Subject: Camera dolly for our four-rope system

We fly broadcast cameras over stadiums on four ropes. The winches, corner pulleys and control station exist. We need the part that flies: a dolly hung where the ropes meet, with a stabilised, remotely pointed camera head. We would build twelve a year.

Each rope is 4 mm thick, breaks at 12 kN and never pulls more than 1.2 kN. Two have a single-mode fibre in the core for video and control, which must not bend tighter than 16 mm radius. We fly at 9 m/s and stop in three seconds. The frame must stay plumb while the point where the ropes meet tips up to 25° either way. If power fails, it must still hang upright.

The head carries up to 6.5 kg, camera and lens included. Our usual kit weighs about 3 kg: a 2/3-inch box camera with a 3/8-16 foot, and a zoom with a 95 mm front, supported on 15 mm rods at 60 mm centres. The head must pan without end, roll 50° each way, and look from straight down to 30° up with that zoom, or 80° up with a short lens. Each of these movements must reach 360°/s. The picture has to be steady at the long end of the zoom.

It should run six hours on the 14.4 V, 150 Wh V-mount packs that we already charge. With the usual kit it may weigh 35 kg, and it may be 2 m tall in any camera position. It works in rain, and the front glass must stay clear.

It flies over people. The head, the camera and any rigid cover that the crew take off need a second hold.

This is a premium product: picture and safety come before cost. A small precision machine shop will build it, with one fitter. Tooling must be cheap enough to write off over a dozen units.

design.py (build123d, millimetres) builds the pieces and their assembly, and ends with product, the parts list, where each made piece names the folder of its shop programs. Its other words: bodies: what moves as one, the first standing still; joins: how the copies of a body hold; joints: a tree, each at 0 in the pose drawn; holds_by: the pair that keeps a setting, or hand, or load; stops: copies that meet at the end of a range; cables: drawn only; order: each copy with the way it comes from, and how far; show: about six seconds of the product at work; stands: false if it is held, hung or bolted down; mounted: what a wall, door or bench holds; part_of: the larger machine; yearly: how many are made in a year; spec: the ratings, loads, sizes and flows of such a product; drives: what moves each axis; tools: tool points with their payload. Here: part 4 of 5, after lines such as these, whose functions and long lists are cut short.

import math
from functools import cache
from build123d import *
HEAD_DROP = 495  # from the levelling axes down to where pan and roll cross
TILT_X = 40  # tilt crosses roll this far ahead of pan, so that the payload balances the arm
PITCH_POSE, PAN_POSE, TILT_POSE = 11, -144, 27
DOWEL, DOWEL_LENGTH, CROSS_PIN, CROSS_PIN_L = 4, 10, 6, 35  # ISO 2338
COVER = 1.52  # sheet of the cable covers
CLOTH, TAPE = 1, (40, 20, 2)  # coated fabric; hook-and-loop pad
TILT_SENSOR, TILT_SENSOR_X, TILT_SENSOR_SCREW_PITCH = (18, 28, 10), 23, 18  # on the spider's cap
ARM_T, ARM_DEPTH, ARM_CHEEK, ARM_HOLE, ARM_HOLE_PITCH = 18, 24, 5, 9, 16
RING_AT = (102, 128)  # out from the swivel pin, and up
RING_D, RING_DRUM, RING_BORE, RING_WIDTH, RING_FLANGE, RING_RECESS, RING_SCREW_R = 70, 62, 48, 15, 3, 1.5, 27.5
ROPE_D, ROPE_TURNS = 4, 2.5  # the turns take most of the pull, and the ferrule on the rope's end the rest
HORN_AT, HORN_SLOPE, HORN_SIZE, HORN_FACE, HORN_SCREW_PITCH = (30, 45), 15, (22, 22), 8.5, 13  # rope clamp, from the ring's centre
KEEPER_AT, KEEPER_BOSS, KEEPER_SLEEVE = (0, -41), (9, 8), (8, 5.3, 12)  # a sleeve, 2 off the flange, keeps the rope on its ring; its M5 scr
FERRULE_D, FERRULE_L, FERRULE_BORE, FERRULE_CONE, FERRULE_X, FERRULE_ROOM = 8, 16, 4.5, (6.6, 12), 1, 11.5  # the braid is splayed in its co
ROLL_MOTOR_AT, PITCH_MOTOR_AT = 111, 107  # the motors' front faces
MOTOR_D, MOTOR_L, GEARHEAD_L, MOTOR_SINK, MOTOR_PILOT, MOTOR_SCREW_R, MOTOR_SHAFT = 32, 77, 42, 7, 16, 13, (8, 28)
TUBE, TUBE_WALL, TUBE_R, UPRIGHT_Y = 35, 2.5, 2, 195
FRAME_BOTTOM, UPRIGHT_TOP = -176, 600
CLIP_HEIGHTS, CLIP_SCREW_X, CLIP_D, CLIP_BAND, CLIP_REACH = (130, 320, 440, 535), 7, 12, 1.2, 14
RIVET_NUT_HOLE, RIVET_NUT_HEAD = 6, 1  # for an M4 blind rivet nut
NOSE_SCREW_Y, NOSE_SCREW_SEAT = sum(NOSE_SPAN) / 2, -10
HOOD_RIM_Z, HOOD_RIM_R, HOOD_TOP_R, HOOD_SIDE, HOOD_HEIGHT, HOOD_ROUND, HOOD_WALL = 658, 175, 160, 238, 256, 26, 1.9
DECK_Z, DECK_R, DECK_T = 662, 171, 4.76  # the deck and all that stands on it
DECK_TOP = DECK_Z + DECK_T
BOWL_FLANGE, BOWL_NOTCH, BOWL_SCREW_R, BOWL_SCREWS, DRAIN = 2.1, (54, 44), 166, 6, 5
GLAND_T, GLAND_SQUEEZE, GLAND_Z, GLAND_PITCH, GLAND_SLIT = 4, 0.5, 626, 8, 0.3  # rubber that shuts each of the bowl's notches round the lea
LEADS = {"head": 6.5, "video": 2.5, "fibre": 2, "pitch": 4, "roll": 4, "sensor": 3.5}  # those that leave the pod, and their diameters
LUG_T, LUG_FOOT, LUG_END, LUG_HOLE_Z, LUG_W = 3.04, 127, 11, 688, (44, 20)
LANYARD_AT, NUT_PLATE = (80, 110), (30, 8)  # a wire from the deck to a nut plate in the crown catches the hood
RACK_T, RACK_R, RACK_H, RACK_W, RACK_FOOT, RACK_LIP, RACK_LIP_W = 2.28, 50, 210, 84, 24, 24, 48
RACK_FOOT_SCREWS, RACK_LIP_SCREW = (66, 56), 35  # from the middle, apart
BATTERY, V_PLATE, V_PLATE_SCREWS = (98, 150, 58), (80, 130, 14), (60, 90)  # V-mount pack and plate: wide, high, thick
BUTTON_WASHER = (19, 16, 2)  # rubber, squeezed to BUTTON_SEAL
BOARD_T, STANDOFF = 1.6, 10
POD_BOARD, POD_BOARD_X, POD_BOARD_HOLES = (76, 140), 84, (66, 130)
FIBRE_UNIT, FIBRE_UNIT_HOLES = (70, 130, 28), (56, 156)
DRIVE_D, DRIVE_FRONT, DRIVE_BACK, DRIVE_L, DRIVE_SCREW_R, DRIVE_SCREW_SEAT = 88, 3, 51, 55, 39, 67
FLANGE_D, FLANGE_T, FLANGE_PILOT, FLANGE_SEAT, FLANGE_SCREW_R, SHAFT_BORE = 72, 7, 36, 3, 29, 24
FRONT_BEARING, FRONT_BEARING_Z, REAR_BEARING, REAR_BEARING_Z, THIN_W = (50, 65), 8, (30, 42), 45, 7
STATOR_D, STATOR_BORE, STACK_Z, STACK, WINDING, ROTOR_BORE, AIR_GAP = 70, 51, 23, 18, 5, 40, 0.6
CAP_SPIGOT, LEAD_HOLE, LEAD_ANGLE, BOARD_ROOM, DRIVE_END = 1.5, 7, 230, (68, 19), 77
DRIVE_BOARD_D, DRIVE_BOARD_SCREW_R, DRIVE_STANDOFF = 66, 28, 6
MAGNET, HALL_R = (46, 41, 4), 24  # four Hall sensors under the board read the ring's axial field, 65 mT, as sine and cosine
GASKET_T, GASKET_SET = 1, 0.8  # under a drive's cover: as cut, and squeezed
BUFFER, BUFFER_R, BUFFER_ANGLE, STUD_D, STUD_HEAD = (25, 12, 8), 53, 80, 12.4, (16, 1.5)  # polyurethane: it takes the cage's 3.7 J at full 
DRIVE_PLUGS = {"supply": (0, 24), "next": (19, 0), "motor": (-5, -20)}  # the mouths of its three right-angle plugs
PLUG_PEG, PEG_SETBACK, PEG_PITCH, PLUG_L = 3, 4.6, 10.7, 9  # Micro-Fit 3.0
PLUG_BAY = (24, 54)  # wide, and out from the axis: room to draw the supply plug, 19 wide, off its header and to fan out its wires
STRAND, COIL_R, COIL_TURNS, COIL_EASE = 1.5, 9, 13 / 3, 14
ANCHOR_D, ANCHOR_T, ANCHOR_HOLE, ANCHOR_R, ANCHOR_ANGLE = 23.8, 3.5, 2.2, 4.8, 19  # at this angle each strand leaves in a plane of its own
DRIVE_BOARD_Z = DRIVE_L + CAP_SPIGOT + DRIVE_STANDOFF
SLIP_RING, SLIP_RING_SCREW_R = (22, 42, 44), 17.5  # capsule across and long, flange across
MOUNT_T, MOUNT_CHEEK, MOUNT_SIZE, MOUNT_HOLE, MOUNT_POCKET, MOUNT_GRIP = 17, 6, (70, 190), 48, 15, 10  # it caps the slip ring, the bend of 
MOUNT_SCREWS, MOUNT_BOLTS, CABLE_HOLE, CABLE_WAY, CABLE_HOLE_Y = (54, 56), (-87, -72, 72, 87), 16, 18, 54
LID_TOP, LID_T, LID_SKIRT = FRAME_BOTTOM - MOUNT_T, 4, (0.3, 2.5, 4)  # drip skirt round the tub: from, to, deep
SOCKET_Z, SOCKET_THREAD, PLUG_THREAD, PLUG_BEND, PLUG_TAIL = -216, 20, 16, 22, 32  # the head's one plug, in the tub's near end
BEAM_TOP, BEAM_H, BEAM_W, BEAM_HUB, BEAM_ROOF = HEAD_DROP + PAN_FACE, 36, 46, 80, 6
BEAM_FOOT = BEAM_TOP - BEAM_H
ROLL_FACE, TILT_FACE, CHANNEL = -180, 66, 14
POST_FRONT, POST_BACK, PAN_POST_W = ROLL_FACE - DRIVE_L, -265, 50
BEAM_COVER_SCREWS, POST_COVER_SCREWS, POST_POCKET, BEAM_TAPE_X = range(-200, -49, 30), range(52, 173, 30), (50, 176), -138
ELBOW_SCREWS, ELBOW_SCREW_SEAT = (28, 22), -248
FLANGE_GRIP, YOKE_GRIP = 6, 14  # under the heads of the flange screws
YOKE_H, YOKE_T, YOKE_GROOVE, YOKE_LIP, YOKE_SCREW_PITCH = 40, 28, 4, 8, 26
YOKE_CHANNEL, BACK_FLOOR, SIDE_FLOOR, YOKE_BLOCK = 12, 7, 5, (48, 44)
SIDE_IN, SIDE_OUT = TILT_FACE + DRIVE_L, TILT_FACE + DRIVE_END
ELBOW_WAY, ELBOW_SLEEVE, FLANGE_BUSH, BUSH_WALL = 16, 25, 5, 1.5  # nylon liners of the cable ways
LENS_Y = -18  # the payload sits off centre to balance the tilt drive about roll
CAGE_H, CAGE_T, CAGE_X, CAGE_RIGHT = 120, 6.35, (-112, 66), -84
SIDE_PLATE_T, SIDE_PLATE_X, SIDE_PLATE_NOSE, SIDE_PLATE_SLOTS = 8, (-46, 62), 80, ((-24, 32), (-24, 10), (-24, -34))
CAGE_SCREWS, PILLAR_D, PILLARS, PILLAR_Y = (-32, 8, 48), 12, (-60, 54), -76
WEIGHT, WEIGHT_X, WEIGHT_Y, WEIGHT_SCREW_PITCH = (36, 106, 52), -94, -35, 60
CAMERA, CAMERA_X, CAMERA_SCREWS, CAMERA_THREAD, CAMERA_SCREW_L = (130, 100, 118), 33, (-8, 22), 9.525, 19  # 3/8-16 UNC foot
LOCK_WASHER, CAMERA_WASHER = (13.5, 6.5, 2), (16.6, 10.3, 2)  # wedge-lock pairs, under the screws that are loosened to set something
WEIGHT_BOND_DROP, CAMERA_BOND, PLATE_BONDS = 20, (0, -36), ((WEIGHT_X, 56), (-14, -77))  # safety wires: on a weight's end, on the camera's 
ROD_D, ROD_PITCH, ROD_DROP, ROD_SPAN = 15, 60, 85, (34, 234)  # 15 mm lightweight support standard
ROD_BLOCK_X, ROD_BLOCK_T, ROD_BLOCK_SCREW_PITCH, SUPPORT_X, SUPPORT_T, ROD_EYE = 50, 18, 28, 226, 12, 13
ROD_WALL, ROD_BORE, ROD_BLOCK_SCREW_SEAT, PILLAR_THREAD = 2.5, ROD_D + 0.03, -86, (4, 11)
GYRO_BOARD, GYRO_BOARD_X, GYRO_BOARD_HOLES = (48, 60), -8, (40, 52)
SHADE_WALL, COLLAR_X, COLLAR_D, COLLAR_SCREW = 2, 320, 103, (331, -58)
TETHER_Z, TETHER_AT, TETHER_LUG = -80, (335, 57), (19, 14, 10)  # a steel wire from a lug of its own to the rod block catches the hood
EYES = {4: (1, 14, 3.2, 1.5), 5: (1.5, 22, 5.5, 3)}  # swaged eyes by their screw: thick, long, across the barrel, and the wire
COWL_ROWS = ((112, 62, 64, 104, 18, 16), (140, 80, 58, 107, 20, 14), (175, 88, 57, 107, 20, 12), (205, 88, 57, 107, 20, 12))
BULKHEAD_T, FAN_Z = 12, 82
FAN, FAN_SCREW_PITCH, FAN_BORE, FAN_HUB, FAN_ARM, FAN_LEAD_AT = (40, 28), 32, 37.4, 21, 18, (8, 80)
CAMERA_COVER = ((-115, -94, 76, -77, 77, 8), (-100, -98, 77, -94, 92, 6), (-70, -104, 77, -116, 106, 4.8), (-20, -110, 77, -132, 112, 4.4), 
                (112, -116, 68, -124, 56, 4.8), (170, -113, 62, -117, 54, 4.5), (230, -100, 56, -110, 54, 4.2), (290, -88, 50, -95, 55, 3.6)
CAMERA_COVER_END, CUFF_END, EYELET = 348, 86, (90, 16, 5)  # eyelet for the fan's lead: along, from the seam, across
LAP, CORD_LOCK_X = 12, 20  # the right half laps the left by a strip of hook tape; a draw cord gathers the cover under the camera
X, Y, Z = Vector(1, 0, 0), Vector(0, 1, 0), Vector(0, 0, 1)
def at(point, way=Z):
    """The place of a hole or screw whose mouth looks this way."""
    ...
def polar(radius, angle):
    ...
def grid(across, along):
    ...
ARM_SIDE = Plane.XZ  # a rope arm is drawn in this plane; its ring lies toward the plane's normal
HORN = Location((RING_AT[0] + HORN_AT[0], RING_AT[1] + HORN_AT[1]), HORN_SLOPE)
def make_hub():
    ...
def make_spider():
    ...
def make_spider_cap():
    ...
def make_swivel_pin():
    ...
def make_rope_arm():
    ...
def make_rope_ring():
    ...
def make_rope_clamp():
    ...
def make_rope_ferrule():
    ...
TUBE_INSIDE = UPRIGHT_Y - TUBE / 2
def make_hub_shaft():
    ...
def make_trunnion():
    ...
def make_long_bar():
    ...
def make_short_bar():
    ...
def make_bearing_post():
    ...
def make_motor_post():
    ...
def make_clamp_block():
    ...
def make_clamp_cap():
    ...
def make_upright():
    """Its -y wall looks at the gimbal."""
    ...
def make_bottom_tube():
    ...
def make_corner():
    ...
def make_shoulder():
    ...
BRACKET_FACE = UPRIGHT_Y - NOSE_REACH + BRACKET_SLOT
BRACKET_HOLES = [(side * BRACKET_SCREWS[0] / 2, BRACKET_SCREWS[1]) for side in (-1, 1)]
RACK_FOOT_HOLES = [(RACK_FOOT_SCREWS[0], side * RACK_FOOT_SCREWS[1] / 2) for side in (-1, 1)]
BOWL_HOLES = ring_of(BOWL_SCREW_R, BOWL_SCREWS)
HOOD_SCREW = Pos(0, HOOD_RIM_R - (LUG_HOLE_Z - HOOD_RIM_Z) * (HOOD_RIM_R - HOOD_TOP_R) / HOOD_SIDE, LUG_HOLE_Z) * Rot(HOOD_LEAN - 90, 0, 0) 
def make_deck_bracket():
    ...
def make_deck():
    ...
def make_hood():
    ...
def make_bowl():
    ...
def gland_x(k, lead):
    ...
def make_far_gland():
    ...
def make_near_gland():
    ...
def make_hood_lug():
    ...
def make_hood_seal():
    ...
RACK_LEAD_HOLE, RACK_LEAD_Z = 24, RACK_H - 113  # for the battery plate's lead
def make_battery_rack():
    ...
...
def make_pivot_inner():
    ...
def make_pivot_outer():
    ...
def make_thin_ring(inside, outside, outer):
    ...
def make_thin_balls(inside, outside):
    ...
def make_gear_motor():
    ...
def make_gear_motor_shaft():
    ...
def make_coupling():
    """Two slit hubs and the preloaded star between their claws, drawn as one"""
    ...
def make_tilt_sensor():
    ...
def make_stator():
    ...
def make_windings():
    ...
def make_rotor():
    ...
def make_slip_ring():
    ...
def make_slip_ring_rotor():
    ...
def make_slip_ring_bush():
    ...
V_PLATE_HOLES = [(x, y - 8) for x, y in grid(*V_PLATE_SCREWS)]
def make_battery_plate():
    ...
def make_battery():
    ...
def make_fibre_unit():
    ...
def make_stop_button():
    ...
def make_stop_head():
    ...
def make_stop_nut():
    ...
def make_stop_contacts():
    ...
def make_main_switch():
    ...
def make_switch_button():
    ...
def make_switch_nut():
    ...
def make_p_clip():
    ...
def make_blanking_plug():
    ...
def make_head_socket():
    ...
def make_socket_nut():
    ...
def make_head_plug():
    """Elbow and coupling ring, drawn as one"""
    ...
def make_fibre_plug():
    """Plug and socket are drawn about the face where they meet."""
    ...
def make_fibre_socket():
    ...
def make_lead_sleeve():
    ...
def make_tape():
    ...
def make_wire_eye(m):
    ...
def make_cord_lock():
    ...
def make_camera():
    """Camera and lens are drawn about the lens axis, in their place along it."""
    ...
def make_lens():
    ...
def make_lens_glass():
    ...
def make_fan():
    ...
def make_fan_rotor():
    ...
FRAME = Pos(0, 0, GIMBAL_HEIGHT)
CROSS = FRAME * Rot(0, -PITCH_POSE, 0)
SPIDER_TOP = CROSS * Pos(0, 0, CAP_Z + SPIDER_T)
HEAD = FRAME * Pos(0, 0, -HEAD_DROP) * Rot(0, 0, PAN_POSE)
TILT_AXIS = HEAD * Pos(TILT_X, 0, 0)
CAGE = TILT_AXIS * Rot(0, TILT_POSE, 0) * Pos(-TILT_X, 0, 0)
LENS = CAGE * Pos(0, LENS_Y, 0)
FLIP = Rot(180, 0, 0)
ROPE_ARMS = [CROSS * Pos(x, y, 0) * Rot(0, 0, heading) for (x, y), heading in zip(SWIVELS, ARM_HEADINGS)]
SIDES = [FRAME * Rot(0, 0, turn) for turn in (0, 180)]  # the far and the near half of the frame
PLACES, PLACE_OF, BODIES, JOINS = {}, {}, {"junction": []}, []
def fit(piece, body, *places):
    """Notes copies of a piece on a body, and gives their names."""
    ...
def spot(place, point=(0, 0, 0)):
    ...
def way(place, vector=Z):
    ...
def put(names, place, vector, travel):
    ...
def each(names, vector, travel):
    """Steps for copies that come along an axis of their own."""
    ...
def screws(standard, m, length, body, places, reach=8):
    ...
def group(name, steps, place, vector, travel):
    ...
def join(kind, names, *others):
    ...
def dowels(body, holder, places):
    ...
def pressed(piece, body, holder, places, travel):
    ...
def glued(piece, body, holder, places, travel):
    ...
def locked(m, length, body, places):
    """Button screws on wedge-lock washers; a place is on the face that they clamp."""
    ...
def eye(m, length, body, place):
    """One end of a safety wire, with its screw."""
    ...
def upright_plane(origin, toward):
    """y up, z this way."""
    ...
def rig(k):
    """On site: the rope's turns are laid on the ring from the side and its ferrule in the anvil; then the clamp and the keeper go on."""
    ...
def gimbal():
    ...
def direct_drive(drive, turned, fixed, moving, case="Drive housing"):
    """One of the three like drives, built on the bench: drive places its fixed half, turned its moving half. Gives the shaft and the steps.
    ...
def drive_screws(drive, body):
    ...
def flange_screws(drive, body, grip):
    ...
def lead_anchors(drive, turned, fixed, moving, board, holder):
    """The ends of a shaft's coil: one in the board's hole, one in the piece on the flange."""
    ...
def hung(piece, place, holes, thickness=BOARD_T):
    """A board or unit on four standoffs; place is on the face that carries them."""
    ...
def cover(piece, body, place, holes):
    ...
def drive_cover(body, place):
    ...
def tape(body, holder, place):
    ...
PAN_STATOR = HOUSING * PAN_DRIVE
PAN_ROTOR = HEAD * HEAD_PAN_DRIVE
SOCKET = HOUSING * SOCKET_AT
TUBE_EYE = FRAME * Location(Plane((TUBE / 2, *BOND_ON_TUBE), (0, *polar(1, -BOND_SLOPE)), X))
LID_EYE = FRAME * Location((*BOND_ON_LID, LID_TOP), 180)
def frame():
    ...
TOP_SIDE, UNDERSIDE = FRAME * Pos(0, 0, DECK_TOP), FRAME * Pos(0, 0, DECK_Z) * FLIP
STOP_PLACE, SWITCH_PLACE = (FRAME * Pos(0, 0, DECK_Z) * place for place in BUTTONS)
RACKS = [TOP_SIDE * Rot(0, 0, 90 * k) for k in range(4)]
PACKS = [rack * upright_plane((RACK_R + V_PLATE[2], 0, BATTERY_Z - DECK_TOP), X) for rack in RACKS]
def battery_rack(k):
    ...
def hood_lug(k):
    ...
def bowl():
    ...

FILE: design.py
DECK_EYE, CROWN = TOP_SIDE * Location(LANYARD_AT, -45), FRAME * at((0, 0, HOOD_RIM_Z + HOOD_HEIGHT - HOOD_WALL - 0.16), -Z)
CROWN_EYE = CROWN * Location((0, 0, NUT_PLATE[1]), 135)


def hood():
    own = fit("Hood", "frame", FRAME * Pos(0, 0, HOOD_RIM_Z))
    return [*group("hood", [{"put": own}, *glued("Nut plate", "frame", own, [CROWN], 10), *eye(4, 6, "frame", CROWN_EYE)], FRAME, Z, 240),
            *pressed("Hood screw", "frame", own, [side * HOOD_SCREW for side in SIDES], 20)]


def pod():
    deck = fit("Deck", "frame", FRAME * Pos(0, 0, DECK_Z))
    steps = [{"put": deck}, *each(fit("Deck bracket", "frame", *SIDES), -Z, 20), *hood_lug(0), *hood_lug(1),
             *screws("ISO4762", 5, 16, "frame", [side * Pos(x, y, DECK_TOP + LUG_T) for side in SIDES for x, y in BRACKET_HOLES]),
             *each(join("glue", fit("Hood seal", "frame", PLACE_OF[deck[0]]), *deck), Z, 10), *eye(4, 6, "frame", DECK_EYE),
             *[step for k in range(4) for step in battery_rack(k)],
             *screws("ISO4762", 4, 8, "frame", [rack * Pos(x, y, RACK_T) for rack in RACKS for x, y in RACK_FOOT_HOLES]),
             *each(fit("Battery plate", "frame", *PACKS), Y, 160),
             *screws("ISO4762", 4, 10, "frame", [pack * Pos(x, y, 5 - V_PLATE[2]) for pack in PACKS for x, y in V_PLATE_HOLES]),
             *hung("Power board", UNDERSIDE * Pos(POD_BOARD_X, 0), POD_BOARD_HOLES), *hung("Levelling board", UNDERSIDE * Pos(-POD_BOARD_X, 0), POD_BOARD_HOLES),
             *hung("Fibre unit", UNDERSIDE, FIBRE_UNIT_HOLES, 2)]
    clips = [side * Location(Plane((CLIP_SCREW_X - CLIP_REACH, TUBE_INSIDE - RIVET_NUT_HEAD, z), X, -Y)) for side in SIDES for z in CLIP_HEIGHTS]
    return [*group("deck", steps, FRAME, Z, 70),
            *screws("ISO4762", 6, 50, "frame", [side * at((0, UPRIGHT_Y + NOSE_SCREW_SEAT, UPRIGHT_TOP + NOSE_SCREW_Y), Y) for side in SIDES]),
            *[step for k, piece in enumerate(("Far gland", "Near gland"))
              for step in put(join("glue", fit(piece, "frame", SIDES[k] * upright_plane((0, BRACKET_FACE, GLAND_Z), Y)), f"Deck bracket-{k + 1}"), FRAME, -Z, 35)],
            {"group": "bowl", "steps": bowl()}, {"put": ["@bowl"], "path": [[0, 0, -100], [-400, 0, 0]]},
            *screws("ISO7380", 3, 6, "frame", [UNDERSIDE * Pos(x, y, BOWL_FLANGE) for x, y in BOWL_HOLES], 100),
            *each(fit("P-clip", "frame", *clips), Z, 20), *screws("ISO7380", 4, 16, "frame", [clip * Pos(CLIP_REACH, 0, 2.6) for clip in clips]),
            *each(fit("Battery", "frame", *PACKS), Y, 160), *each(fit("Battery keeper", "frame", TOP_SIDE * Pos(0, 0, RACK_H)), Z, 20),
            *each(fit("Thumb screw", "frame", *[rack * Pos(RACK_LIP_SCREW, 0, RACK_H + RACK_T) for rack in RACKS]), Z, 15), *hood()]


def weight_eyes(up):
    """The ends of a weight's safety wire, on the weight and on the inside of its plate."""
    return (CAGE * Location(Plane((WEIGHT_X, WEIGHT_Y + WEIGHT[1] / 2, up * (CAGE_H / 2 - WEIGHT_BOND_DROP)), X, Y)), CAGE * Location(Plane((*PLATE_BONDS[0], up * CAGE_H / 2), X, Z * -up)))


def cage_plate(up):
    """The top or the bottom plate with its weight; gives the plate's outer face, the weight and the steps."""
    outer = up * (CAGE_H / 2 + CAGE_T)
    weight = fit("Weight", "camera", CAGE * at((WEIGHT_X, WEIGHT_Y, up * CAGE_H / 2), Z * up))
    return outer, weight, [{"put": fit("Cage plate", "camera", CAGE * Pos(0, 0, min(outer, up * CAGE_H / 2)))}, *each(weight, -Z, 20),
                           *locked(6, 16, "camera", [CAGE * at((x, y, outer), Z * up) for x, y in WEIGHT_HOLES]), *[step for place in weight_eyes(up) for step in eye(5, 8, "camera", place)]]


def buffer(body, place):
    return [*each(fit("Stop buffer", body, place), Z, 12), *each(fit("Buffer stud", body, place), Z, 12)]


def tilt_buffer(body, place):
    return [*buffer(body, place), *locked(STUD_THREAD, 16, body, [place * at((0, 0, -SIDE_PLATE_T), -Z)])]


LENS_STOP = CAGE * BUFFERS[1]
FAN_PLACE = LENS * Location(Plane((BULKHEAD_X, 0, FAN_Z), Z, -X))
HOOD_EYE = LENS * Location((*TETHER_AT, TETHER_LUG[2]), 180)
CAMERA_EYES = (LENS * Location(Plane((CAMERA_BOND[0], -CAMERA[1] / 2, CAMERA_BOND[1]), X, -Y)), CAGE * Pos(*PLATE_BONDS[1], -CAGE_H / 2))
CAGE_EYE = LENS * Location(Plane((ROD_BLOCK_X + ROD_BLOCK_T / 2, 0, TETHER_Z), -Z, X))


def payload():
    _, steps = direct_drive(HEAD * TILT_DRIVE, CAGE * TILT_DRIVE, "yoke", "camera", "Tilt housing")
    plate = fit("Side plate", "camera", CAGE)
    steps += [*group("side plate", [{"put": plate}, *tilt_buffer("camera", CAGE * BUFFERS[0]), *tilt_buffer("lens stop", LENS_STOP)], CAGE, -Y, 20), *flange_screws(CAGE * TILT_DRIVE, "camera", SIDE_PLATE_T),
              *lead_anchors(HEAD * TILT_DRIVE, CAGE * TILT_DRIVE, "yoke", "camera", "Drive board-3", plate)]
    low, lower_weight, bottom = cage_plate(-1)
    high, upper_weight, top = cage_plate(1)
    block, support = (LENS * upright_plane((x, 0, 0), X) for x in (ROD_BLOCK_X, SUPPORT_X))
    rod_screws = lambda bridge: screws("ISO4026", 4, 5, "camera", [bridge * at((x, y - ROD_D / 2 - 5, 0), -Y) for x, y in RODS])
    bottom += [*put(fit("Rod block", "camera", block), CAGE, -Z, 20), *screws("ISO4762", 4, 25, "camera", [CAGE * at((x, y, ROD_BLOCK_SCREW_SEAT), -Z) for x, y in ROD_BLOCK_HOLES]),
               *eye(4, 8, "camera", CAGE_EYE), *eye(5, 8, "camera", CAMERA_EYES[1]),
               *each(fit("Rod", "camera", *[LENS * at((ROD_SPAN[0], y, z), X) for y, z in RODS]), Z, 40), *rod_screws(block),
               *put(fit("Lens support", "camera", support), CAGE, X, 30), *rod_screws(support)]
    gyro = LENS * Pos(GYRO_BOARD_X, 0, high)
    top += [*each(fit("Short standoff", "camera", *[gyro * Pos(p) for p in grid(*GYRO_BOARD_HOLES)]), Z, 12), *each(fit("Gyro board", "camera", gyro * Pos(0, 0, DRIVE_STANDOFF)), Z, 10),
            *screws("ISO4762", 2.5, 4, "camera", [gyro * Pos(x, y, DRIVE_STANDOFF + BOARD_T) for x, y in grid(*GYRO_BOARD_HOLES)])]
    lens, hood = fit("Lens", "camera", LENS), fit("Lens hood", "camera", LENS)
    shade = [{"put": join("clamp", hood, *lens)}, *pressed("Insert", "camera", hood, [LENS * at((COLLAR_SCREW[0], -COLLAR_LUG, COLLAR_SCREW[1]), -Y)], 10),  # set with heat
             *put(fit("Fan", "camera", FAN_PLACE) + fit("Fan rotor", "camera", FAN_PLACE), FAN_PLACE, Z, 20),
             *each(fit("Fan screw", "camera", *[FAN_PLACE * Pos(x, y, FAN[1]) for x, y in grid(FAN_SCREW_PITCH, FAN_SCREW_PITCH)]), Z, 30),
             *put(join("glue", fit("Blower cowl", "camera", LENS), *hood), LENS, -X, 55), *eye(4, 20, "camera", HOOD_EYE), *put(fit("Lock nut M4", "camera", HOOD_EYE * at((0, 0, -TETHER_LUG[2]), -Z)), LENS, -Z, 12),
             *each(fit("Cowl screw", "camera", *[LENS * at((COWL_SCREW_X, side * (COWL_ROWS[-1][1] / 2 + 1.5), FAN_Z), Y * side) for side in (-1, 1)]), Z, 15)]
    pads = [tape("camera", weight, CAGE * Location(Plane((CAGE_X[0], LENS_Y, up * (CAGE_H - WEIGHT[2]) / 2), Y, -X))) for weight, up in ((upper_weight, 1), (lower_weight, -1))]
    left = join("sew", fit("Camera cover left", "camera", CAGE), *pads[0][0], *pads[1][0])
    right = join("sew", fit("Camera cover right", "camera", CAGE), *pads[0][0], *pads[1][0], *left)
    lock = join("sew", fit("Cord lock", "camera", LENS * at((CORD_LOCK_X, 0, blend(CAMERA_COVER, CORD_LOCK_X)[2] - CLOTH - 7), X)), *right)
    return [*steps, *group("cage bottom", bottom, CAGE, -Z, 60), *each(fit("Pillar", "camera", *[CAGE * Pos(x, PILLAR_Y, -CAGE_H / 2) for x in PILLARS]), Z, 20),
            *screws("ISO7380", 4, 16, "camera", [CAGE * at((x, y, low), -Z) for x, y in CAGE_HOLES]),
            *put(fit("Camera", "camera", LENS) + lens + fit("Lens glass", "camera", LENS), CAGE, Z, 130),
            *each(fit("Camera washer", "camera", *[LENS * at((x, 0, low), -Z) for x in CAMERA_SCREWS]), Z, 8),
            *each(fit("Camera screw", "camera", *[LENS * at((x, 0, low - CAMERA_WASHER[2]), -Z) for x in CAMERA_SCREWS]), Z, 25), *eye(5, 8, "camera", CAMERA_EYES[0]),
            *group("cage top", top, CAGE, Z, 60), *screws("ISO7380", 4, 16, "camera", [CAGE * Pos(x, y, high) for x, y in CAGE_HOLES]),
            *group("lens hood", shade, CAGE, X, 220), *screws("ISO4762", 4, 25, "camera", [LENS * at((COLLAR_SCREW[0], COLLAR_LUG, COLLAR_SCREW[1]), Y)]),
            *pads[0][1], *pads[1][1], *put(left, CAGE, Y, 170), *put(right, CAGE, -Y, 130), *put(lock, CAGE, -Z, 20)]


def head():
    beam = fit("Pan beam", "pan arm", HEAD)
    steps = [*put(beam, HEAD, -Z, 20), *flange_screws(PAN_ROTOR, "pan arm", FLANGE_GRIP), *glued("Flange bush", "pan arm", beam, [PAN_ROTOR * at((0, 0, -FLANGE_SEAT), -Z)], 25),
             *glued("Elbow sleeve", "pan arm", beam, [HEAD * ELBOW_MOUTH * Pos(0, 0, -ELBOW_SLEEVE)], ELBOW_SLEEVE + 5),
             *cover("Beam cover", "pan arm", HEAD * Pos(0, 0, BEAM_FOOT) * FLIP, BEAM_COVER_HOLES),
             *dowels("pan arm", beam, [HEAD * at((POST_FRONT, y, z), -X) for y, z in ELBOW_DOWELS])]
    roll = HEAD * ROLL_DRIVE
    _, post = direct_drive(roll, roll, "pan arm", "yoke", "Roll housing")
    back = fit("Yoke back", "yoke", HEAD)
    stop = [*buffer("yoke", HEAD * ROLL_BUFFER), *screws("ISO7380", STUD_THREAD, 16, "yoke", [HEAD * ROLL_BUFFER * at((0, 0, -BACK_FLOOR), -Z)], YOKE_T - BACK_FLOOR)]
    post += [*put(fit("Pan post", "pan arm", HEAD), HEAD, -X, 30), *drive_screws(roll, "pan arm"), *cover("Post cover", "pan arm", HEAD * POST_FACE.location, POST_COVER_HOLES),
             *group("yoke back", [{"put": back}, *stop], HEAD, X, 20), *flange_screws(roll, "yoke", YOKE_GRIP), *lead_anchors(roll, roll, "pan arm", "yoke", "Drive board-2", back),
             *drive_cover("pan arm", roll * Pos(0, 0, ROLL_FACE - POST_BACK)), *cover("Back cover", "yoke", HEAD * YOKE_FACE.location, BACK_COVER_HOLES)]
    steps += [*group("pan post", post, HEAD, -X, 30), *screws("ISO4762", 5, 25, "pan arm", [HEAD * at((ELBOW_SCREW_SEAT, y, z), -X) for y, z in ELBOW_HOLES])]
    pad, stick = tape("pan arm", beam, HEAD * Pos(BEAM_TAPE_X, 0, BEAM_TOP))
    left = join("sew", fit("Arm sleeve left", "pan arm", HEAD), *pad)
    steps += [*stick, *put(left, HEAD, Y, 50), *put(join("sew", fit("Arm sleeve right", "pan arm", HEAD), *pad, *left), HEAD, -Y, 50)]
    side = fit("Yoke side", "yoke", HEAD)
    lid = drive_cover("yoke", HEAD * TILT_DRIVE * Pos(0, 0, DRIVE_END))
    pad, stick = tape("yoke", ["Drive cover-2"], TILT_AXIS * at((0, SIDE_OUT + GASKET_SET + COVER, 0), Y))
    yoke = [{"put": side}, *cover("Side cover", "yoke", HEAD * SIDE_FACE.location, SIDE_COVER_HOLES)]
    tilt = [*payload(), *group("yoke side", yoke, HEAD, Y, 30), *drive_screws(HEAD * TILT_DRIVE, "yoke"), *lid, *stick]
    upper = join("sew", fit("Boot upper", "yoke", TILT_AXIS), *pad)
    tilt += [*put(upper, HEAD, Z, 60), *put(join("sew", fit("Boot lower", "yoke", TILT_AXIS), *pad, *upper), HEAD, -Z, 60)]
    return [*steps, *group("camera", tilt, HEAD, Y, 30), *screws("ISO4762", 5, 30, "yoke", [HEAD * at((x, SIDE_OUT, z), Y) for x, z in YOKE_SCREWS])]


# Each rope's fibre is unplugged beside an upright, under this clip
COUPLER_HEIGHTS, COUPLER_Y = [z - 30 for z in CLIP_HEIGHTS[2:]], 125
COUPLERS = [side * at((CLIP_SCREW_X - CLIP_REACH, COUPLER_Y, z), Y) for side, z in zip(SIDES, COUPLER_HEIGHTS)]
ORDER = [*gimbal(), *frame(), *pod(), *head(), *[step for k in range(4) for step in rig(k)],
         *[step for place in COUPLERS for step in put(fit("Fibre socket", "frame", place) + fit("Fibre plug", "frame", place), place, X, 40)]]


# Ropes and cables
# Upright plugs by their place on each board
POWER_PLUGS = {"battery 1": (-21, 62), "battery 2": (-8, 62), "battery 3": (8, 62), "battery 4": (21, 62), "head": (-31, -6), "levelling": (-31, -34), "fibre": (32, -12), "stop": (14, -64), "switch": (-12, -62)}
LEVELLING_PLUGS = {"far pitch": (11, -62), "far roll": (-11, -62), "near pitch": (11, 62), "near roll": (-11, 62), "supply": (31, -8), "sensor": (31, -36)}
HEAD_PLUGS = {"supply": (-14, -16), "slip ring": (14, -16), "pan": (14, 16)}
GYRO_PLUGS = {"supply": (0, 23), "camera": (-19, 0), "lens": (19, 0), "fan": (0, -25)}
IN_PLUG, FLAT_PLUG = BOARD_T + 2, DRIVE_BOARD_Z + BOARD_T + 3.4
ROPE_SLOPES, ROPE_DRAWN = (20, 21, 8, 9), 520
IN_CLIP = {"head": (-2.7, 0), "sensor": (-2.7, 0), "pitch": (2.3, -3.2), "roll": (2.3, 3.2), "video": (1.9, 0), "fibre": (4.5, 0)}  # how the bundle lies in a P-clip
IN_ELBOW, IN_LID = {"head": 1.5, "video": -3.2}, (-4.5, -1.4, 1.7, 4.6)  # through the lid: the slip ring's leads in three bundles of six, and its video lead
BEND, FIBRE_BEND = 3.3, 17  # diameters; the fibre's own radius, which must not fall below 16
# Slack for the whole levelling range: a fibre bows past the middle, and it and the sensor's lead arch over the height at which they reach their upright
FIBRE_BOW, FIBRE_CREST, SENSOR_CREST, LEAD_ARCH = 45, 22, (-50, 55), 50
# The strands of a head lead are both rails and two returns in 0.8 mm2, and the twisted CAN pair. A row: finish, hole of the anchor, and contact along the plug that it leaves and the one that it reaches
STRANDS = (("red plastic", 4, -7.5, -7.5), ("black plastic", 5, -4.5, 1.5), ("orange plastic", 0, -1.5, -1.5), ("black plastic", 2, 1.5, -4.5), ("blue plastic", 1, 6, 6))
VIDEO_HOLE = 3
JACKET, WHITE = "black rubber", "#e8e6de plastic"


def on(place, *points):
    return [Vector(spot(place, p)) for p in points]


def bend_radius(d):
    return FIBRE_BEND if d == LEADS["fibre"] else BEND * d


def rounded(corners, d):
    ways = [(b - a).normalized() for a, b in zip(corners, corners[1:])]
    stations = [(corners[0], ways[0])]
    for corner, before, after in zip(corners[1:], ways, ways[1:]):
        angle = before.get_angle(after)
        reach = max(bend_radius(d) * math.tan(math.radians(angle) / 2), 0.5)
        stations += [(corner - before * reach, before), (corner + after * reach, after)] if angle > 1 else []
    return [*stations, (corners[-1], ways[-1])]


def cable(d, finish, *legs):
    """A leg is a body and the cable's way on it: corners, which are rounded, or points with their directions. Between two legs the cable hangs free."""
    through = [[body, [round(v, 2) for v in point], [round(v, 4) for v in toward]] for body, run in legs for point, toward in (rounded(run, d) if isinstance(run[0], Vector) else run)]
    return {"d": d, "finish": finish, "through": through}


def safety_wire(m, body, start, corners, end):
    """From the barrel of one swaged eye to that of another; corners begins and ends with how far it runs straight out of each."""
    _, long, barrel, d = EYES[m]
    first, *others, last = corners
    mouth = lambda place, out: on(place, *[(x, 0, barrel / 2) for x in sorted({long, long + out})])
    return cable(d, "stainless steel", (body, mouth(start, first) + others + mouth(end, last)[::-1]))

def rope(k):
    """In under the ring, round it, and through the clamp into its ferrule; a steel tube in the braid leads the fibre through the potting."""
    body, plane, r = f"rope arm {k + 1}", ROPE_ARMS[k] * ARM_SIDE.location, (RING_DRUM + ROPE_D) / 2 + 0.1
    start, end = ROPE_SLOPES[k] - 90, HORN_SLOPE - 90 - 360 * ROPE_TURNS
    first = ARM_CHEEK + (ROPE_D - ARM_T) / 2 + 0.2
    steps = round(8 * ROPE_TURNS)
    turns = [(plane * Pos(*RING_AT, first + (HORN_FACE - first) * n / steps) * Rot(0, 0, start + (end - start) * n / steps) * Pos(r, 0)) for n in range(steps)]
    clamp = plane * HORN * Pos(0, 0, HORN_FACE)
    stations = [(turns[0] * Pos(0, ROPE_DRAWN), -Y), *[(turn, -Y) for turn in turns], (clamp * Pos(-HORN_SIZE[0] / 2, 0), X), (clamp * Pos(FERRULE_X + FERRULE_L, 0), X)]
    return {"d": ROPE_D, "finish": WHITE, "through": [[body, spot(place), way(place, toward)] for place, toward in stations]}


def plug(board, place, rise):
    """Out of an upright plug, to the height where its lead turns."""
    x, y, *_ = place
    return on(board, (x, y, IN_PLUG), (x, y, rise))


POWER, LEVELLING = (UNDERSIDE * Pos(side * POD_BOARD_X, 0, STANDOFF) for side in (1, -1))
HEAD_BOARD_PLACE, GYRO = PLACE_OF["Head board-1"], PLACE_OF["Gyro board-1"]


def socket_lead(x, end, reach):
    """Out of one of the fibre unit's sockets."""
    y = FIBRE_UNIT[1] / 2 + 14
    return on(UNDERSIDE, (x, end * y, STANDOFF + 16), (x, end * (y + reach), STANDOFF + 16))


def down_upright(k, name, end):
    """Under the bracket, out through the gland in the bowl's notch and down through the clips."""
    x, y = CLIP_SCREW_X - CLIP_REACH + IN_CLIP[name][0], TUBE_INSIDE - RIVET_NUT_HEAD - CLIP_D / 2 - CLIP_BAND + IN_CLIP[name][1]
    hole, out = gland_x(k, name), min(max(y, BRACKET_FACE + GLAND_T + bend_radius(LEADS[name])), TUBE_INSIDE - LEADS[name] / 2 - 0.3)
    return on(SIDES[k], (hole, 122, GLAND_Z), (hole, out, GLAND_Z), (hole, out, UPRIGHT_TOP - 5), (x, y, CLIP_HEIGHTS[-1] + 15), (x, y, end))


def battery_lead(k):
    drop, out = 16 + 6 * k, (80 + 9 * k, -100)
    return cable(5, "red plastic", ("frame", on(RACKS[k], (RACK_R, 0, RACK_LEAD_Z), (18, 0, RACK_LEAD_Z)) + on(TOP_SIDE, (20, -20, drop), (68, -68, drop), (*out, drop), (*out, -DECK_T - 46))
                                    + plug(POWER, POWER_PLUGS[f"battery {k + 1}"], 36)[::-1]))


def motor_leads(k, side):
    cross = CROSS * Rot(0, 0, 180 * k)
    rear, tail, beside = PITCH_MOTOR_AT - MOTOR_L + 6, ROLL_MOTOR_AT + MOTOR_L - 6, 30
    return [cable(LEADS["pitch"], JACKET, ("frame", plug(LEVELLING, LEVELLING_PLUGS[f"{side} pitch"], 38) + down_upright(k, "pitch", 115)), ("cross", on(cross, (beside, 115, 0), (beside, rear, 0), (MOTOR_D / 2, rear, 0)))),
            cable(LEADS["roll"], JACKET, ("frame", plug(LEVELLING, LEVELLING_PLUGS[f"{side} roll"], 33) + down_upright(k, "roll", 115)), ("cross", on(cross, (-beside, 115, 0), (-beside, beside, 0), (-tail, beside, 0), (-tail, MOTOR_D / 2, 0))))]


def fibres(k):
    """The fibre leaves a rope's ferrule and loops back over the junction to its plug; from the socket the dolly's own lead rises along an upright."""
    tail, coupler, height = ROPE_ARMS[k] * ARM_SIDE.location * HORN * Pos(FERRULE_X + FERRULE_L, 0, HORN_FACE), COUPLERS[k], COUPLER_HEIGHTS[k]
    loop = cable(LEADS["fibre"], WHITE, ("frame", on(coupler, (0, 0, -25), (0, 0, 6))))
    turns = [(tail, X), (tail * Pos(50, 40), Y), (tail * Pos(5, 88), -X), (tail * Pos(-65, 98), Vector(-1, 0.6).normalized())]
    arch = [((-6, -FIBRE_BOW, height - LEAD_ARCH), Z), ((-6, FIBRE_CREST, height + LEAD_ARCH), Y)]
    loop["through"][:0] = [*[[f"rope arm {k + 1}", spot(place), way(place, toward)] for place, toward in turns], *[["frame", spot(SIDES[k], point), way(SIDES[k], toward)] for point, toward in arch]]
    return loop, cable(LEADS["fibre"], WHITE, ("frame", on(coupler, (0, 0, 6), (0, 0, 24)) + down_upright(k, "fibre", height)[::-1] + socket_lead(-14, 2 * k - 1, 14)[::-1]))


def sensor_lead():
    top, height = TILT_SENSOR[2] + 6, CLIP_HEIGHTS[1] - 30
    return cable(LEADS["sensor"], WHITE, ("junction", on(SPIDER_TOP, (TILT_SENSOR_X, 0, top), (TILT_SENSOR_X, 0, top + 60))), ("frame", [(spot(SIDES[0], (*SENSOR_CREST, height + LEAD_ARCH)), Y)]),
                 ("frame", on(SIDES[0], (-10, 140, height)) + down_upright(0, "sensor", height)[::-1] + plug(LEVELLING, LEVELLING_PLUGS["sensor"], 43)[::-1]))


def through_lid(x, low):
    """Up through the lid's bush, along under the head mount, and down into the slip ring."""
    high = LID_TOP + MOUNT_POCKET - 2.4
    return on(SIDES[1], (x, CABLE_HOLE_Y, low), (x, CABLE_HOLE_Y, high), (x, 0, high), (x, 0, LID_TOP + 2.5))


def past_gimbal(name):
    """On down the near upright, round its clamp, and into the head's plug."""
    x = IN_ELBOW[name]
    return down_upright(1, name, 100) + on(SIDES[1], (-40 - x, 186, 58), (-40 - x, 186, -62)) + on(SOCKET, (x, PLUG_TAIL + 50, PLUG_BEND), (x, PLUG_TAIL, PLUG_BEND))


ROLL, TILT = HEAD * ROLL_DRIVE, HEAD * TILT_DRIVE
ELBOW = (POST_FRONT + DRIVE_L - FLAT_PLUG, BEAM_FOOT + BEAM_H / 2)
YOKE_WAY = YOKE_FRONT - 8
SLIP_RING_FOOT = HEAD_DROP + LID_TOP - SLIP_RING[1] - 8


def into_drive(drive):
    return on(drive, (*DRIVE_PLUGS["supply"], FLAT_PLUG))


def into_anchor(drive, hole, height):
    return on(drive, (*ANCHOR_HOLES[hole], height), (*ANCHOR_HOLES[hole], ANCHOR_Z))


def out_of_plug(drive, contact, hole):
    mouth = DRIVE_PLUGS["next"][0]
    return on(drive, (mouth, contact, FLAT_PLUG), (mouth - PLUG_L, contact, FLAT_PLUG)) + into_anchor(drive, hole, FLAT_PLUG)


def video_past(drive):
    """Beside the supply plug, over the board and into the anchor."""
    high, (x, y) = FLAT_PLUG + 3, ANCHOR_HOLES[VIDEO_HOLE]
    return on(drive, (x, PLUG_BAY[1], high), (-10.5, 44, high), (-10.5, 29, high), (-15, 24, high), (-15, y, high)) + into_anchor(drive, VIDEO_HOLE, high)


def coil(drive, hole, pose, fixed, moving):
    """Two legs: a strand's turns in a hollow shaft, which ease into the anchors at both ends."""
    length, steps = ANCHOR_Z + FLANGE_SEAT, 24

    def point(along):
        near = min(along, length - along)
        t = min(near / COIL_EASE, 1)
        wound = (COIL_EASE * (t ** 3 - t ** 4 / 2) + max(near - COIL_EASE, 0)) / (length - COIL_EASE)
        angle = ANCHOR_ANGLE + 60 * hole + (pose - 360 * COIL_TURNS) * (wound if near == along else 1 - wound)
        return on(drive, (*polar(ANCHOR_R + (COIL_R - ANCHOR_R) * t * t * (3 - 2 * t), angle), ANCHOR_Z - along))[0]

    stations = [(point(along), (point(along + 0.05) - point(along - 0.05)).normalized()) for along in (length * n / steps for n in range(1, steps))]
    return (fixed, stations[:steps // 2 - 1]), (moving, stations[steps // 2:])


def after_coil(hole):
    """Where a strand leaves the flange's anchor."""
    return ANCHOR_HOLES[(hole - round(6 * COIL_TURNS)) % 6]


def through_yoke(hole, level):
    """Out of the roll flange, and along the yoke's channels in a layer of its own."""
    u, v = after_coil(hole)
    return on(ROLL, (u, v, -FLANGE_SEAT)) + on(HEAD, (YOKE_WAY, -u, v), (YOKE_WAY, level, v), (YOKE_WAY + 40, level, v))


def into_cage(hole, y):
    u, v = after_coil(hole)
    return on(CAGE * TILT_DRIVE, (u, v, -FLANGE_SEAT), (u, v, y - TILT_FACE))


def roll_to_tilt(k):
    finish, hole, start, end = STRANDS[k]
    level, mouth, gathered = SIDE_IN + 3 + 1.8 * k, DRIVE_PLUGS["supply"][1], 0.55 * end
    yoke = through_yoke(hole, level) + on(HEAD, (-60, level, -gathered)) + on(TILT, (gathered, PLUG_BAY[1] + 10, FLAT_PLUG), (gathered, PLUG_BAY[1] - 4, FLAT_PLUG), (end, mouth + PLUG_L + 3, FLAT_PLUG), (end, mouth, FLAT_PLUG))
    return cable(STRAND, finish, ("pan arm", out_of_plug(ROLL, start, hole)), *coil(ROLL, hole, 0, "pan arm", "yoke"), ("yoke", yoke))


def tilt_to_gyro(k):
    finish, hole, start, end = STRANDS[k]
    x, y = GYRO_PLUGS["supply"]
    cage = into_cage(hole, 41) + on(CAGE, (TILT_X - after_coil(hole)[1], 41, 84 + 1.8 * k)) + plug(GYRO, (x + end, y), 23 + 1.8 * k)[::-1]
    return cable(STRAND, finish, ("yoke", out_of_plug(TILT, start, hole)), *coil(TILT, hole, TILT_POSE, "yoke", "camera"), ("camera", cage))


def fan_lead(finish, side):
    """Forward over the cage, up through the cover's eyelet and in at the cowl's back."""
    y, (x, row), (hole, z) = EYELET[1] + side, GYRO_PLUGS["fan"], FAN_LEAD_AT
    return cable(1.2, finish, ("camera", plug(GYRO, (x + 2 * side, row), 20) + on(LENS, (72, y, 74), (74, y, 61.5), (EYELET[0], y, 61.5), (EYELET[0], y, z), (104, hole + side, z), (122, hole + side, z),
                                                                                   (134, -29, FAN_Z + side), (BULKHEAD_X - 0.7, -32, FAN_Z + side), (BULKHEAD_X - 0.7, -FAN[0] / 2, FAN_Z + side))))


def phase_lead(body, drive, k):
    (x, y), (plug_x, plug_y) = LEAD_HOLE_AT, DRIVE_PLUGS["motor"]
    return cable(1.8, ("red plastic", "yellow plastic", "blue plastic")[k], (body, on(drive, (x, y + 1.9 * (k - 1), STACK_Z + STACK + WINDING), (x, y + 1.9 * (k - 1), FLAT_PLUG), (plug_x, plug_y + 3 * (k - 1), FLAT_PLUG))))


CAMERA_PLUGS = CAMERA_X - CAMERA[0] / 2 - 16
CABLES = [
    *[rope(k) for k in range(4)], *fibres(0), *fibres(1), sensor_lead(),
    *[battery_lead(k) for k in range(4)],
    cable(3, JACKET, ("frame", on(STOP_PLACE, (STOP_TABS[0] / 2, -STOP_TABS[1] / 2, -34), (STOP_TABS[0] / 2, -STOP_TABS[1] / 2, -46)) + on(UNDERSIDE, (-25, -104, 56)) + plug(POWER, POWER_PLUGS["stop"], 46)[::-1])),
    cable(4, JACKET, ("frame", on(SWITCH_PLACE, (0, 0, -33), (0, 0, -48)) + on(UNDERSIDE, (-58, -84, 63)) + plug(POWER, POWER_PLUGS["switch"], 53)[::-1])),
    cable(5, JACKET, ("frame", plug(POWER, POWER_PLUGS["levelling"], 44) + plug(LEVELLING, LEVELLING_PLUGS["supply"], 44)[::-1])),
    cable(3.5, JACKET, ("frame", plug(POWER, POWER_PLUGS["fibre"], 30) + on(UNDERSIDE, (116, -84, 36), (44, -98, 30)) + socket_lead(14, -1, 19)[::-1])),
    *motor_leads(0, "far"), *motor_leads(1, "near"),
    cable(LEADS["head"], JACKET, ("frame", plug(POWER, POWER_PLUGS["head"], 44) + past_gimbal("head"))),
    cable(LEADS["video"], "yellow plastic", ("frame", socket_lead(14, 1, 14) + past_gimbal("video"))),
    cable(5, JACKET, ("frame", on(SOCKET, (-2, -2, -11), (-2, -2, -20.5), (-8, -30, -39)) + plug(HEAD_BOARD_PLACE, HEAD_PLUGS["supply"], 35)[::-1])),
    cable(LEADS["video"], "yellow plastic", ("frame", on(SOCKET, (3, 0, -12), (3, 0, -17), (3, -24, -34)) + through_lid(IN_LID[3], -240))),
    *[cable(3, JACKET, ("frame", plug(HEAD_BOARD_PLACE, Vector(HEAD_PLUGS["slip ring"]) + (6 - 6 * k, 0), 29) + through_lid(x, -240))) for k, x in enumerate(IN_LID[:3])],
    cable(5, JACKET, ("frame", plug(HEAD_BOARD_PLACE, HEAD_PLUGS["pan"], 35) + on(PAN_STATOR, (0, 55, 24), (0, 55, FLAT_PLUG)) + into_drive(PAN_STATOR))),
    cable(5, JACKET, ("pan arm", on(HEAD, (0, 0, SLIP_RING_FOOT), (0, 0, ELBOW[1]), (ELBOW[0], 0, ELBOW[1])) + into_drive(ROLL))),
    *[lead(k) for lead in (roll_to_tilt, tilt_to_gyro) for k in range(len(STRANDS))],
    cable(STRAND, "yellow plastic", ("pan arm", on(HEAD, (0, 4, SLIP_RING_FOOT), (0, 4, ELBOW[1]), (ELBOW[0], 4, ELBOW[1])) + video_past(ROLL)), *coil(ROLL, VIDEO_HOLE, 0, "pan arm", "yoke"),
          ("yoke", through_yoke(VIDEO_HOLE, TILT_FACE + FLAT_PLUG + 3) + video_past(TILT)), *coil(TILT, VIDEO_HOLE, TILT_POSE, "yoke", "camera"),
          ("camera", into_cage(VIDEO_HOLE, 46) + on(CAGE, (CAMERA_PLUGS - 14, 46, -4)) + on(LENS, (CAMERA_PLUGS - 14, 30, 0), (CAMERA_PLUGS, 30, 0)))),
    cable(3.5, JACKET, ("camera", plug(GYRO, GYRO_PLUGS["camera"], 24) + on(CAGE, (-40, 41, 95), (-40, 41, 6), (CAMERA_PLUGS - 22, 41, 6)) + on(LENS, (CAMERA_PLUGS - 22, 10, 0), (CAMERA_PLUGS, 10, 0)))),
    cable(3, JACKET, ("camera", plug(GYRO, GYRO_PLUGS["lens"], 26) + on(LENS, (78, -58, 72), (78, -58, 40), (122, -54, 40), (122, -54, 29)))),
    safety_wire(4, "camera", HOOD_EYE, [16, *on(LENS, (280, 42, -35), (255, 0, -66), (110, 0, -66), (80, 0, -102)), 8], CAGE_EYE),
    safety_wire(4, "frame", CROWN_EYE, [70, *on(TOP_SIDE, (90, 90, 215), (90, 90, 60), (75, 75, 60), (75, 75, 190), (120, 70, 190)), 30], DECK_EYE),
    safety_wire(5, "frame", TUBE_EYE, [0, 13.7], LID_EYE), safety_wire(5, "camera", CAMERA_EYES[0], [16, 30], CAMERA_EYES[1]),
    *[safety_wire(5, "camera", start, [14, 14], end) for start, end in map(weight_eyes, (-1, 1))],
    fan_lead("red plastic", 0.65), fan_lead("black plastic", -0.65),
    *[phase_lead(body, drive, k) for body, drive in (("frame", PAN_STATOR), ("pan arm", ROLL), ("yoke", TILT)) for k in range(3)]]


def copies(piece, shape):
    return [place * shape for place in PLACES[piece]]


if __name__ == "__main__":
    assembly = Compound(children=[
        PLACE_OF["Hub-1"] * make_hub(),  # Hub-1
        PLACE_OF["Hub shaft-1"] * make_hub_shaft(),  # Hub shaft-1
        *copies("Cross pin", make_ring(CROSS_PIN, 0, CROSS_PIN_L)),  # Cross pin
        *copies("Dowel", make_ring(DOWEL, 0, DOWEL_LENGTH)),  # Dowel
        PLACE_OF["Spider-1"] * make_spider(),  # Spider-1
        *copies("Rope arm", make_rope_arm()),  # Rope arm
        *copies("Bush", make_bush()),  # Bush
        *copies("Rope ring", make_rope_ring()),  # Rope ring
        *copies("Keeper sleeve", make_ring(*KEEPER_SLEEVE)),  # Keeper sleeve
        *copies("Rope ferrule", make_rope_ferrule()),  # Rope ferrule
        *copies("Rope clamp", make_rope_clamp()),  # Rope clamp
        PLACE_OF["Spider cap-1"] * make_spider_cap(),  # Spider cap-1
        *copies("Swivel pin", make_swivel_pin()),  # Swivel pin
        *copies("E-clip", make_e_clip()),  # E-clip
        PLACE_OF["Tilt sensor-1"] * make_tilt_sensor(),  # Tilt sensor-1
        *copies("Bearing post", make_bearing_post()),  # Bearing post
        *copies("Pivot bearing inner ring", make_pivot_inner()),  # Pivot bearing inner ring
        *copies("Pivot bearing outer ring", make_pivot_outer()),  # Pivot bearing outer ring
        *copies("Coupling", make_coupling()),  # Coupling
        *copies("Motor post", make_motor_post()),  # Motor post
        *copies("Gear motor", make_gear_motor()),  # Gear motor
        *copies("Gear motor shaft", make_gear_motor_shaft()),  # Gear motor shaft
        PLACE_OF["Short bar-1"] * make_short_bar(),  # Short bar-1
        PLACE_OF["Long bar-1"] * make_long_bar(),  # Long bar-1
        *copies("Clamp block", make_clamp_block()),  # Clamp block
        *copies("Trunnion", make_trunnion()),  # Trunnion
        *copies("Upright", make_upright()),  # Upright
        *copies("Rivet nut", make_rivet_nut()),  # Rivet nut
        *copies("Clamp cap", make_clamp_cap()),  # Clamp cap
        PLACE_OF["Bottom tube-1"] * make_bottom_tube(),  # Bottom tube-1
        *copies("Corner", make_corner()),  # Corner
        *copies("Blanking plug", make_blanking_plug()),  # Blanking plug
        PLACE_OF["Drive housing-1"] * make_drive_housing(),  # Drive housing-1
        PLACE_OF["Tilt housing-1"] * make_tilt_housing(),  # Tilt housing-1
        *copies("Stop buffer", make_ring(*BUFFER)),  # Stop buffer
        *copies("Buffer stud", make_buffer_stud()),  # Buffer stud
        *copies("Lead anchor", make_lead_anchor()),  # Lead anchor
        PLACE_OF["Roll housing-1"] * make_roll_housing(),  # Roll housing-1
        *copies("Bearing spacer", make_bearing_spacer()),  # Bearing spacer
        *copies("Circlip", make_circlip()),  # Circlip
        *copies("Drive cap", make_drive_cap()),  # Drive cap
        *copies("Drive shaft", make_drive_shaft()),  # Drive shaft
        *copies("Shaft nut", make_shaft_nut()),  # Shaft nut
        *copies("Front bearing inner ring", make_thin_ring(*FRONT_BEARING, False)),  # Front bearing inner ring
        *copies("Front bearing outer ring", make_thin_ring(*FRONT_BEARING, True)),  # Front bearing outer ring
        *copies("Front bearing balls", make_thin_balls(*FRONT_BEARING)),  # Front bearing balls
        *copies("Rear bearing inner ring", make_thin_ring(*REAR_BEARING, False)),  # Rear bearing inner ring
        *copies("Rear bearing outer ring", make_thin_ring(*REAR_BEARING, True)),  # Rear bearing outer ring
        *copies("Rear bearing balls", make_thin_balls(*REAR_BEARING)),  # Rear bearing balls
        *copies("Stator", make_stator()),  # Stator
        *copies("Windings", make_windings()),  # Windings
        *copies("Rotor", make_rotor()),  # Rotor
        *copies("Lead sleeve", make_lead_sleeve()),  # Lead sleeve
        *copies("Encoder ring", make_ring(*MAGNET)),  # Encoder ring
        *copies("Short standoff", make_standoff(2.5, DRIVE_STANDOFF)),  # Short standoff
        *copies("Drive board", make_drive_board()),  # Drive board
        PLACE_OF["Pan lid-1"] * make_pan_lid(),  # Pan lid-1
        PLACE_OF["Pan tub-1"] * make_pan_tub(),  # Pan tub-1
        PLACE_OF["Lid bush-1"] * make_ring(CABLE_HOLE - 2 * BOND, CABLE_HOLE - 2 * BUSH_WALL, LID_T),  # Lid bush-1
        PLACE_OF["Head socket-1"] * make_head_socket(),  # Head socket-1
        PLACE_OF["Socket nut-1"] * make_socket_nut(),  # Socket nut-1
        PLACE_OF["Head plug-1"] * make_head_plug(),  # Head plug-1
        PLACE_OF["Mount seal-1"] * make_mount_seal(),  # Mount seal-1
        *copies("Fibre plug", make_fibre_plug()),  # Fibre plug
        *copies("Fibre socket", make_fibre_socket()),  # Fibre socket
        PLACE_OF["Slip ring rotor-1"] * make_slip_ring_rotor(),  # Slip ring rotor-1
        PLACE_OF["Slip ring bush-1"] * make_slip_ring_bush(),  # Slip ring bush-1
        *copies("Hatch", make_hatch()),  # Hatch
        *copies("Hook tape", make_tape()),  # Hook tape
        PLACE_OF["Pan cover-1"] * make_pan_cover(),  # Pan cover-1
        PLACE_OF["Slip ring-1"] * make_slip_ring(),  # Slip ring-1
        *copies("Standoff", make_standoff(3, STANDOFF)),  # Standoff
        PLACE_OF["Head board-1"] * make_head_board(),  # Head board-1
        PLACE_OF["Head mount-1"] * make_head_mount(),  # Head mount-1
        *copies("Pan roof", make_pan_roof()),  # Pan roof
        *copies("Shoulder", make_shoulder()),  # Shoulder
        PLACE_OF["Deck-1"] * make_deck(),  # Deck-1
        *copies("Deck bracket", make_deck_bracket()),  # Deck bracket
        *copies("Hood lug", make_hood_lug()),  # Hood lug
        *copies("Clinch nut", make_clinch_nut()),  # Clinch nut
        *copies("Clinch lock nut", make_clinch_nut()),  # Clinch lock nut
        PLACE_OF["Hood seal-1"] * make_hood_seal(),  # Hood seal-1
        *copies("Battery rack", make_battery_rack()),  # Battery rack
        *copies("Battery plate", make_battery_plate()),  # Battery plate
        PLACE_OF["Stop button-1"] * make_stop_button(),  # Stop button-1
        PLACE_OF["Stop head-1"] * make_stop_head(),  # Stop head-1
        PLACE_OF["Stop nut-1"] * make_stop_nut(),  # Stop nut-1
        PLACE_OF["Stop contacts-1"] * make_stop_contacts(),  # Stop contacts-1
        PLACE_OF["Main switch-1"] * make_main_switch(),  # Main switch-1
        PLACE_OF["Switch button-1"] * make_switch_button(),  # Switch button-1
        PLACE_OF["Switch nut-1"] * make_switch_nut(),  # Switch nut-1
        PLACE_OF["Power board-1"] * make_power_board(),  # Power board-1
        PLACE_OF["Levelling board-1"] * make_levelling_board(),  # Levelling board-1
        PLACE_OF["Fibre unit-1"] * make_fibre_unit(),  # Fibre unit-1
        PLACE_OF["Bowl-1"] * make_bowl(),  # Bowl-1
        *copies("Button washer", make_ring(*BUTTON_WASHER)),  # Button washer
        PLACE_OF["Far gland-1"] * make_far_gland(),  # Far gland-1
        PLACE_OF["Near gland-1"] * make_near_gland(),  # Near gland-1
        *copies("P-clip", make_p_clip()),  # P-clip
        *copies("Battery", make_battery()),  # Battery
        PLACE_OF["Battery keeper-1"] * make_battery_keeper(),  # Battery keeper-1
        *copies("Thumb screw", make_thumb_screw()),  # Thumb screw
        PLACE_OF["Hood-1"] * make_hood(),  # Hood-1
        *copies("Hood screw", make_hood_screw()),  # Hood screw
        PLACE_OF["Nut plate-1"] * make_nut_plate(),  # Nut plate-1
        PLACE_OF["Pan beam-1"] * make_pan_beam(),  # Pan beam-1
        PLACE_OF["Flange bush-1"] * make_ring(SHAFT_BORE - 2 * BOND, SHAFT_BORE - 2 * BUSH_WALL, FLANGE_BUSH),  # Flange bush-1
        PLACE_OF["Elbow sleeve-1"] * make_ring(ELBOW_WAY - 2 * BOND, ELBOW_WAY - 2 * BUSH_WALL, ELBOW_SLEEVE),  # Elbow sleeve-1
        PLACE_OF["Beam cover-1"] * make_beam_cover(),  # Beam cover-1
        PLACE_OF["Yoke back-1"] * make_yoke_back(),  # Yoke back-1
        PLACE_OF["Pan post-1"] * make_pan_post(),  # Pan post-1
        PLACE_OF["Post cover-1"] * make_post_cover(),  # Post cover-1
        *copies("Drive cover", make_drive_cover()),  # Drive cover
        *copies("Drive gasket", make_drive_gasket()),  # Drive gasket
        PLACE_OF["Back cover-1"] * make_back_cover(),  # Back cover-1
        PLACE_OF["Arm sleeve left-1"] * make_arm_sleeve_left(),  # Arm sleeve left-1
        PLACE_OF["Arm sleeve right-1"] * make_arm_sleeve_right(),  # Arm sleeve right-1
        PLACE_OF["Yoke side-1"] * make_yoke_side(),  # Yoke side-1
        PLACE_OF["Side cover-1"] * make_side_cover(),  # Side cover-1
        PLACE_OF["Side plate-1"] * make_side_plate(),  # Side plate-1
        *copies("Weight", make_weight()),  # Weight
        *copies("Cage plate", make_cage_plate()),  # Cage plate
        PLACE_OF["Rod block-1"] * make_rod_block(),  # Rod block-1
        *copies("Rod", make_rod()),  # Rod
        PLACE_OF["Lens support-1"] * make_lens_support(),  # Lens support-1
        PLACE_OF["Gyro board-1"] * make_gyro_board(),  # Gyro board-1
        PLACE_OF["Lens-1"] * make_lens(),  # Lens-1
        PLACE_OF["Lens hood-1"] * make_lens_hood(),  # Lens hood-1
        PLACE_OF["Insert-1"] * make_insert(),  # Insert-1
        PLACE_OF["Fan-1"] * make_fan(),  # Fan-1
        PLACE_OF["Fan rotor-1"] * make_fan_rotor(),  # Fan rotor-1
        *copies("Fan screw", make_tapping_screw(2.9, 38)),  # Fan screw
        PLACE_OF["Blower cowl-1"] * make_blower_cowl(),  # Blower cowl-1
        *copies("Cowl screw", make_tapping_screw(2.9, 13)),  # Cowl screw
        PLACE_OF["Camera cover left-1"] * make_camera_cover_left(),  # Camera cover left-1
        PLACE_OF["Camera cover right-1"] * make_camera_cover_right(),  # Camera cover right-1
        *copies("Pillar", make_pillar()),  # Pillar
        *copies("Wire eye", make_wire_eye(4)),  # Wire eye
        *copies("Bond eye", make_wire_eye(5)),  # Bond eye
        PLACE_OF["Lock nut M4-1"] * make_lock_nut(4),  # Lock nut M4-1
        *copies("Lock nut M5", make_lock_nut(5)),  # Lock nut M5
        *copies("Lock washer", make_ring(*LOCK_WASHER)),  # Lock washer
        *copies("Camera washer", make_ring(*CAMERA_WASHER)),  # Camera washer
        PLACE_OF["Cord lock-1"] * make_cord_lock(),  # Cord lock-1
        PLACE_OF["Camera-1"] * make_camera(),  # Camera-1
        PLACE_OF["Lens glass-1"] * make_lens_glass(),  # Lens glass-1
        *copies("Camera screw", make_camera_screw()),  # Camera screw
        PLACE_OF["Boot upper-1"] * make_boot_upper(),  # Boot upper-1
        PLACE_OF["Boot lower-1"] * make_boot_lower(),  # Boot lower-1
        *copies("Button screw M3x6", make_screw("ISO7380", 3, 6)),  # Button screw M3x6

        *copies("Button screw M3x8", make_screw("ISO7380", 3, 8)),  # Button screw M3x8
        *copies("Button screw M3x10", make_screw("ISO7380", 3, 10)),  # Button screw M3x10
        *copies("Button screw M3x16", make_screw("ISO7380", 3, 16)),  # Button screw M3x16
        *copies("Button screw M4x16", make_screw("ISO7380", 4, 16)),  # Button screw M4x16
        *copies("Button screw M5x12", make_screw("ISO7380", 5, 12)),  # Button screw M5x12
        *copies("Button screw M6x16", make_screw("ISO7380", 6, 16)),  # Button screw M6x16
        *copies("Cap screw M2.5x4", make_screw("ISO4762", 2.5, 4)),  # Cap screw M2.5x4
        *copies("Cap screw M4x6", make_screw("ISO4762", 4, 6)),  # Cap screw M4x6
        *copies("Cap screw M4x8", make_screw("ISO4762", 4, 8)),  # Cap screw M4x8
        *copies("Cap screw M4x10", make_screw("ISO4762", 4, 10)),  # Cap screw M4x10
        *copies("Cap screw M4x12", make_screw("ISO4762", 4, 12)),  # Cap screw M4x12
        *copies("Cap screw M4x14", make_screw("ISO4762", 4, 14)),  # Cap screw M4x14
        *copies("Cap screw M4x20", make_screw("ISO4762", 4, 20)),  # Cap screw M4x20
        *copies("Cap screw M4x25", make_screw("ISO4762", 4, 25)),  # Cap screw M4x25
        *copies("Cap screw M5x8", make_screw("ISO4762", 5, 8)),  # Cap screw M5x8
        PLACE_OF["Cap screw M5x10-1"] * make_screw("ISO4762", 5, 10),  # Cap screw M5x10-1
        *copies("Cap screw M5x16", make_screw("ISO4762", 5, 16)),  # Cap screw M5x16
        *copies("Cap screw M5x20", make_screw("ISO4762", 5, 20)),  # Cap screw M5x20
        *copies("Cap screw M5x25", make_screw("ISO4762", 5, 25)),  # Cap screw M5x25
        *copies("Cap screw M5x30", make_screw("ISO4762", 5, 30)),  # Cap screw M5x30
        *copies("Cap screw M5x35", make_screw("ISO4762", 5, 35)),  # Cap screw M5x35
        PLACE_OF["Cap screw M5x45-1"] * make_screw("ISO4762", 5, 45),  # Cap screw M5x45-1
        *copies("Cap screw M5x55", make_screw("ISO4762", 5, 55)),  # Cap screw M5x55
        *copies("Cap screw M6x12", make_screw("ISO4762", 6, 12)),  # Cap screw M6x12
        *copies("Cap screw M6x50", make_screw("ISO4762", 6, 50)),  # Cap screw M6x50
        PLACE_OF["Cap screw M8x55-1"] * make_screw("ISO4762", 8, 55),  # Cap screw M8x55-1
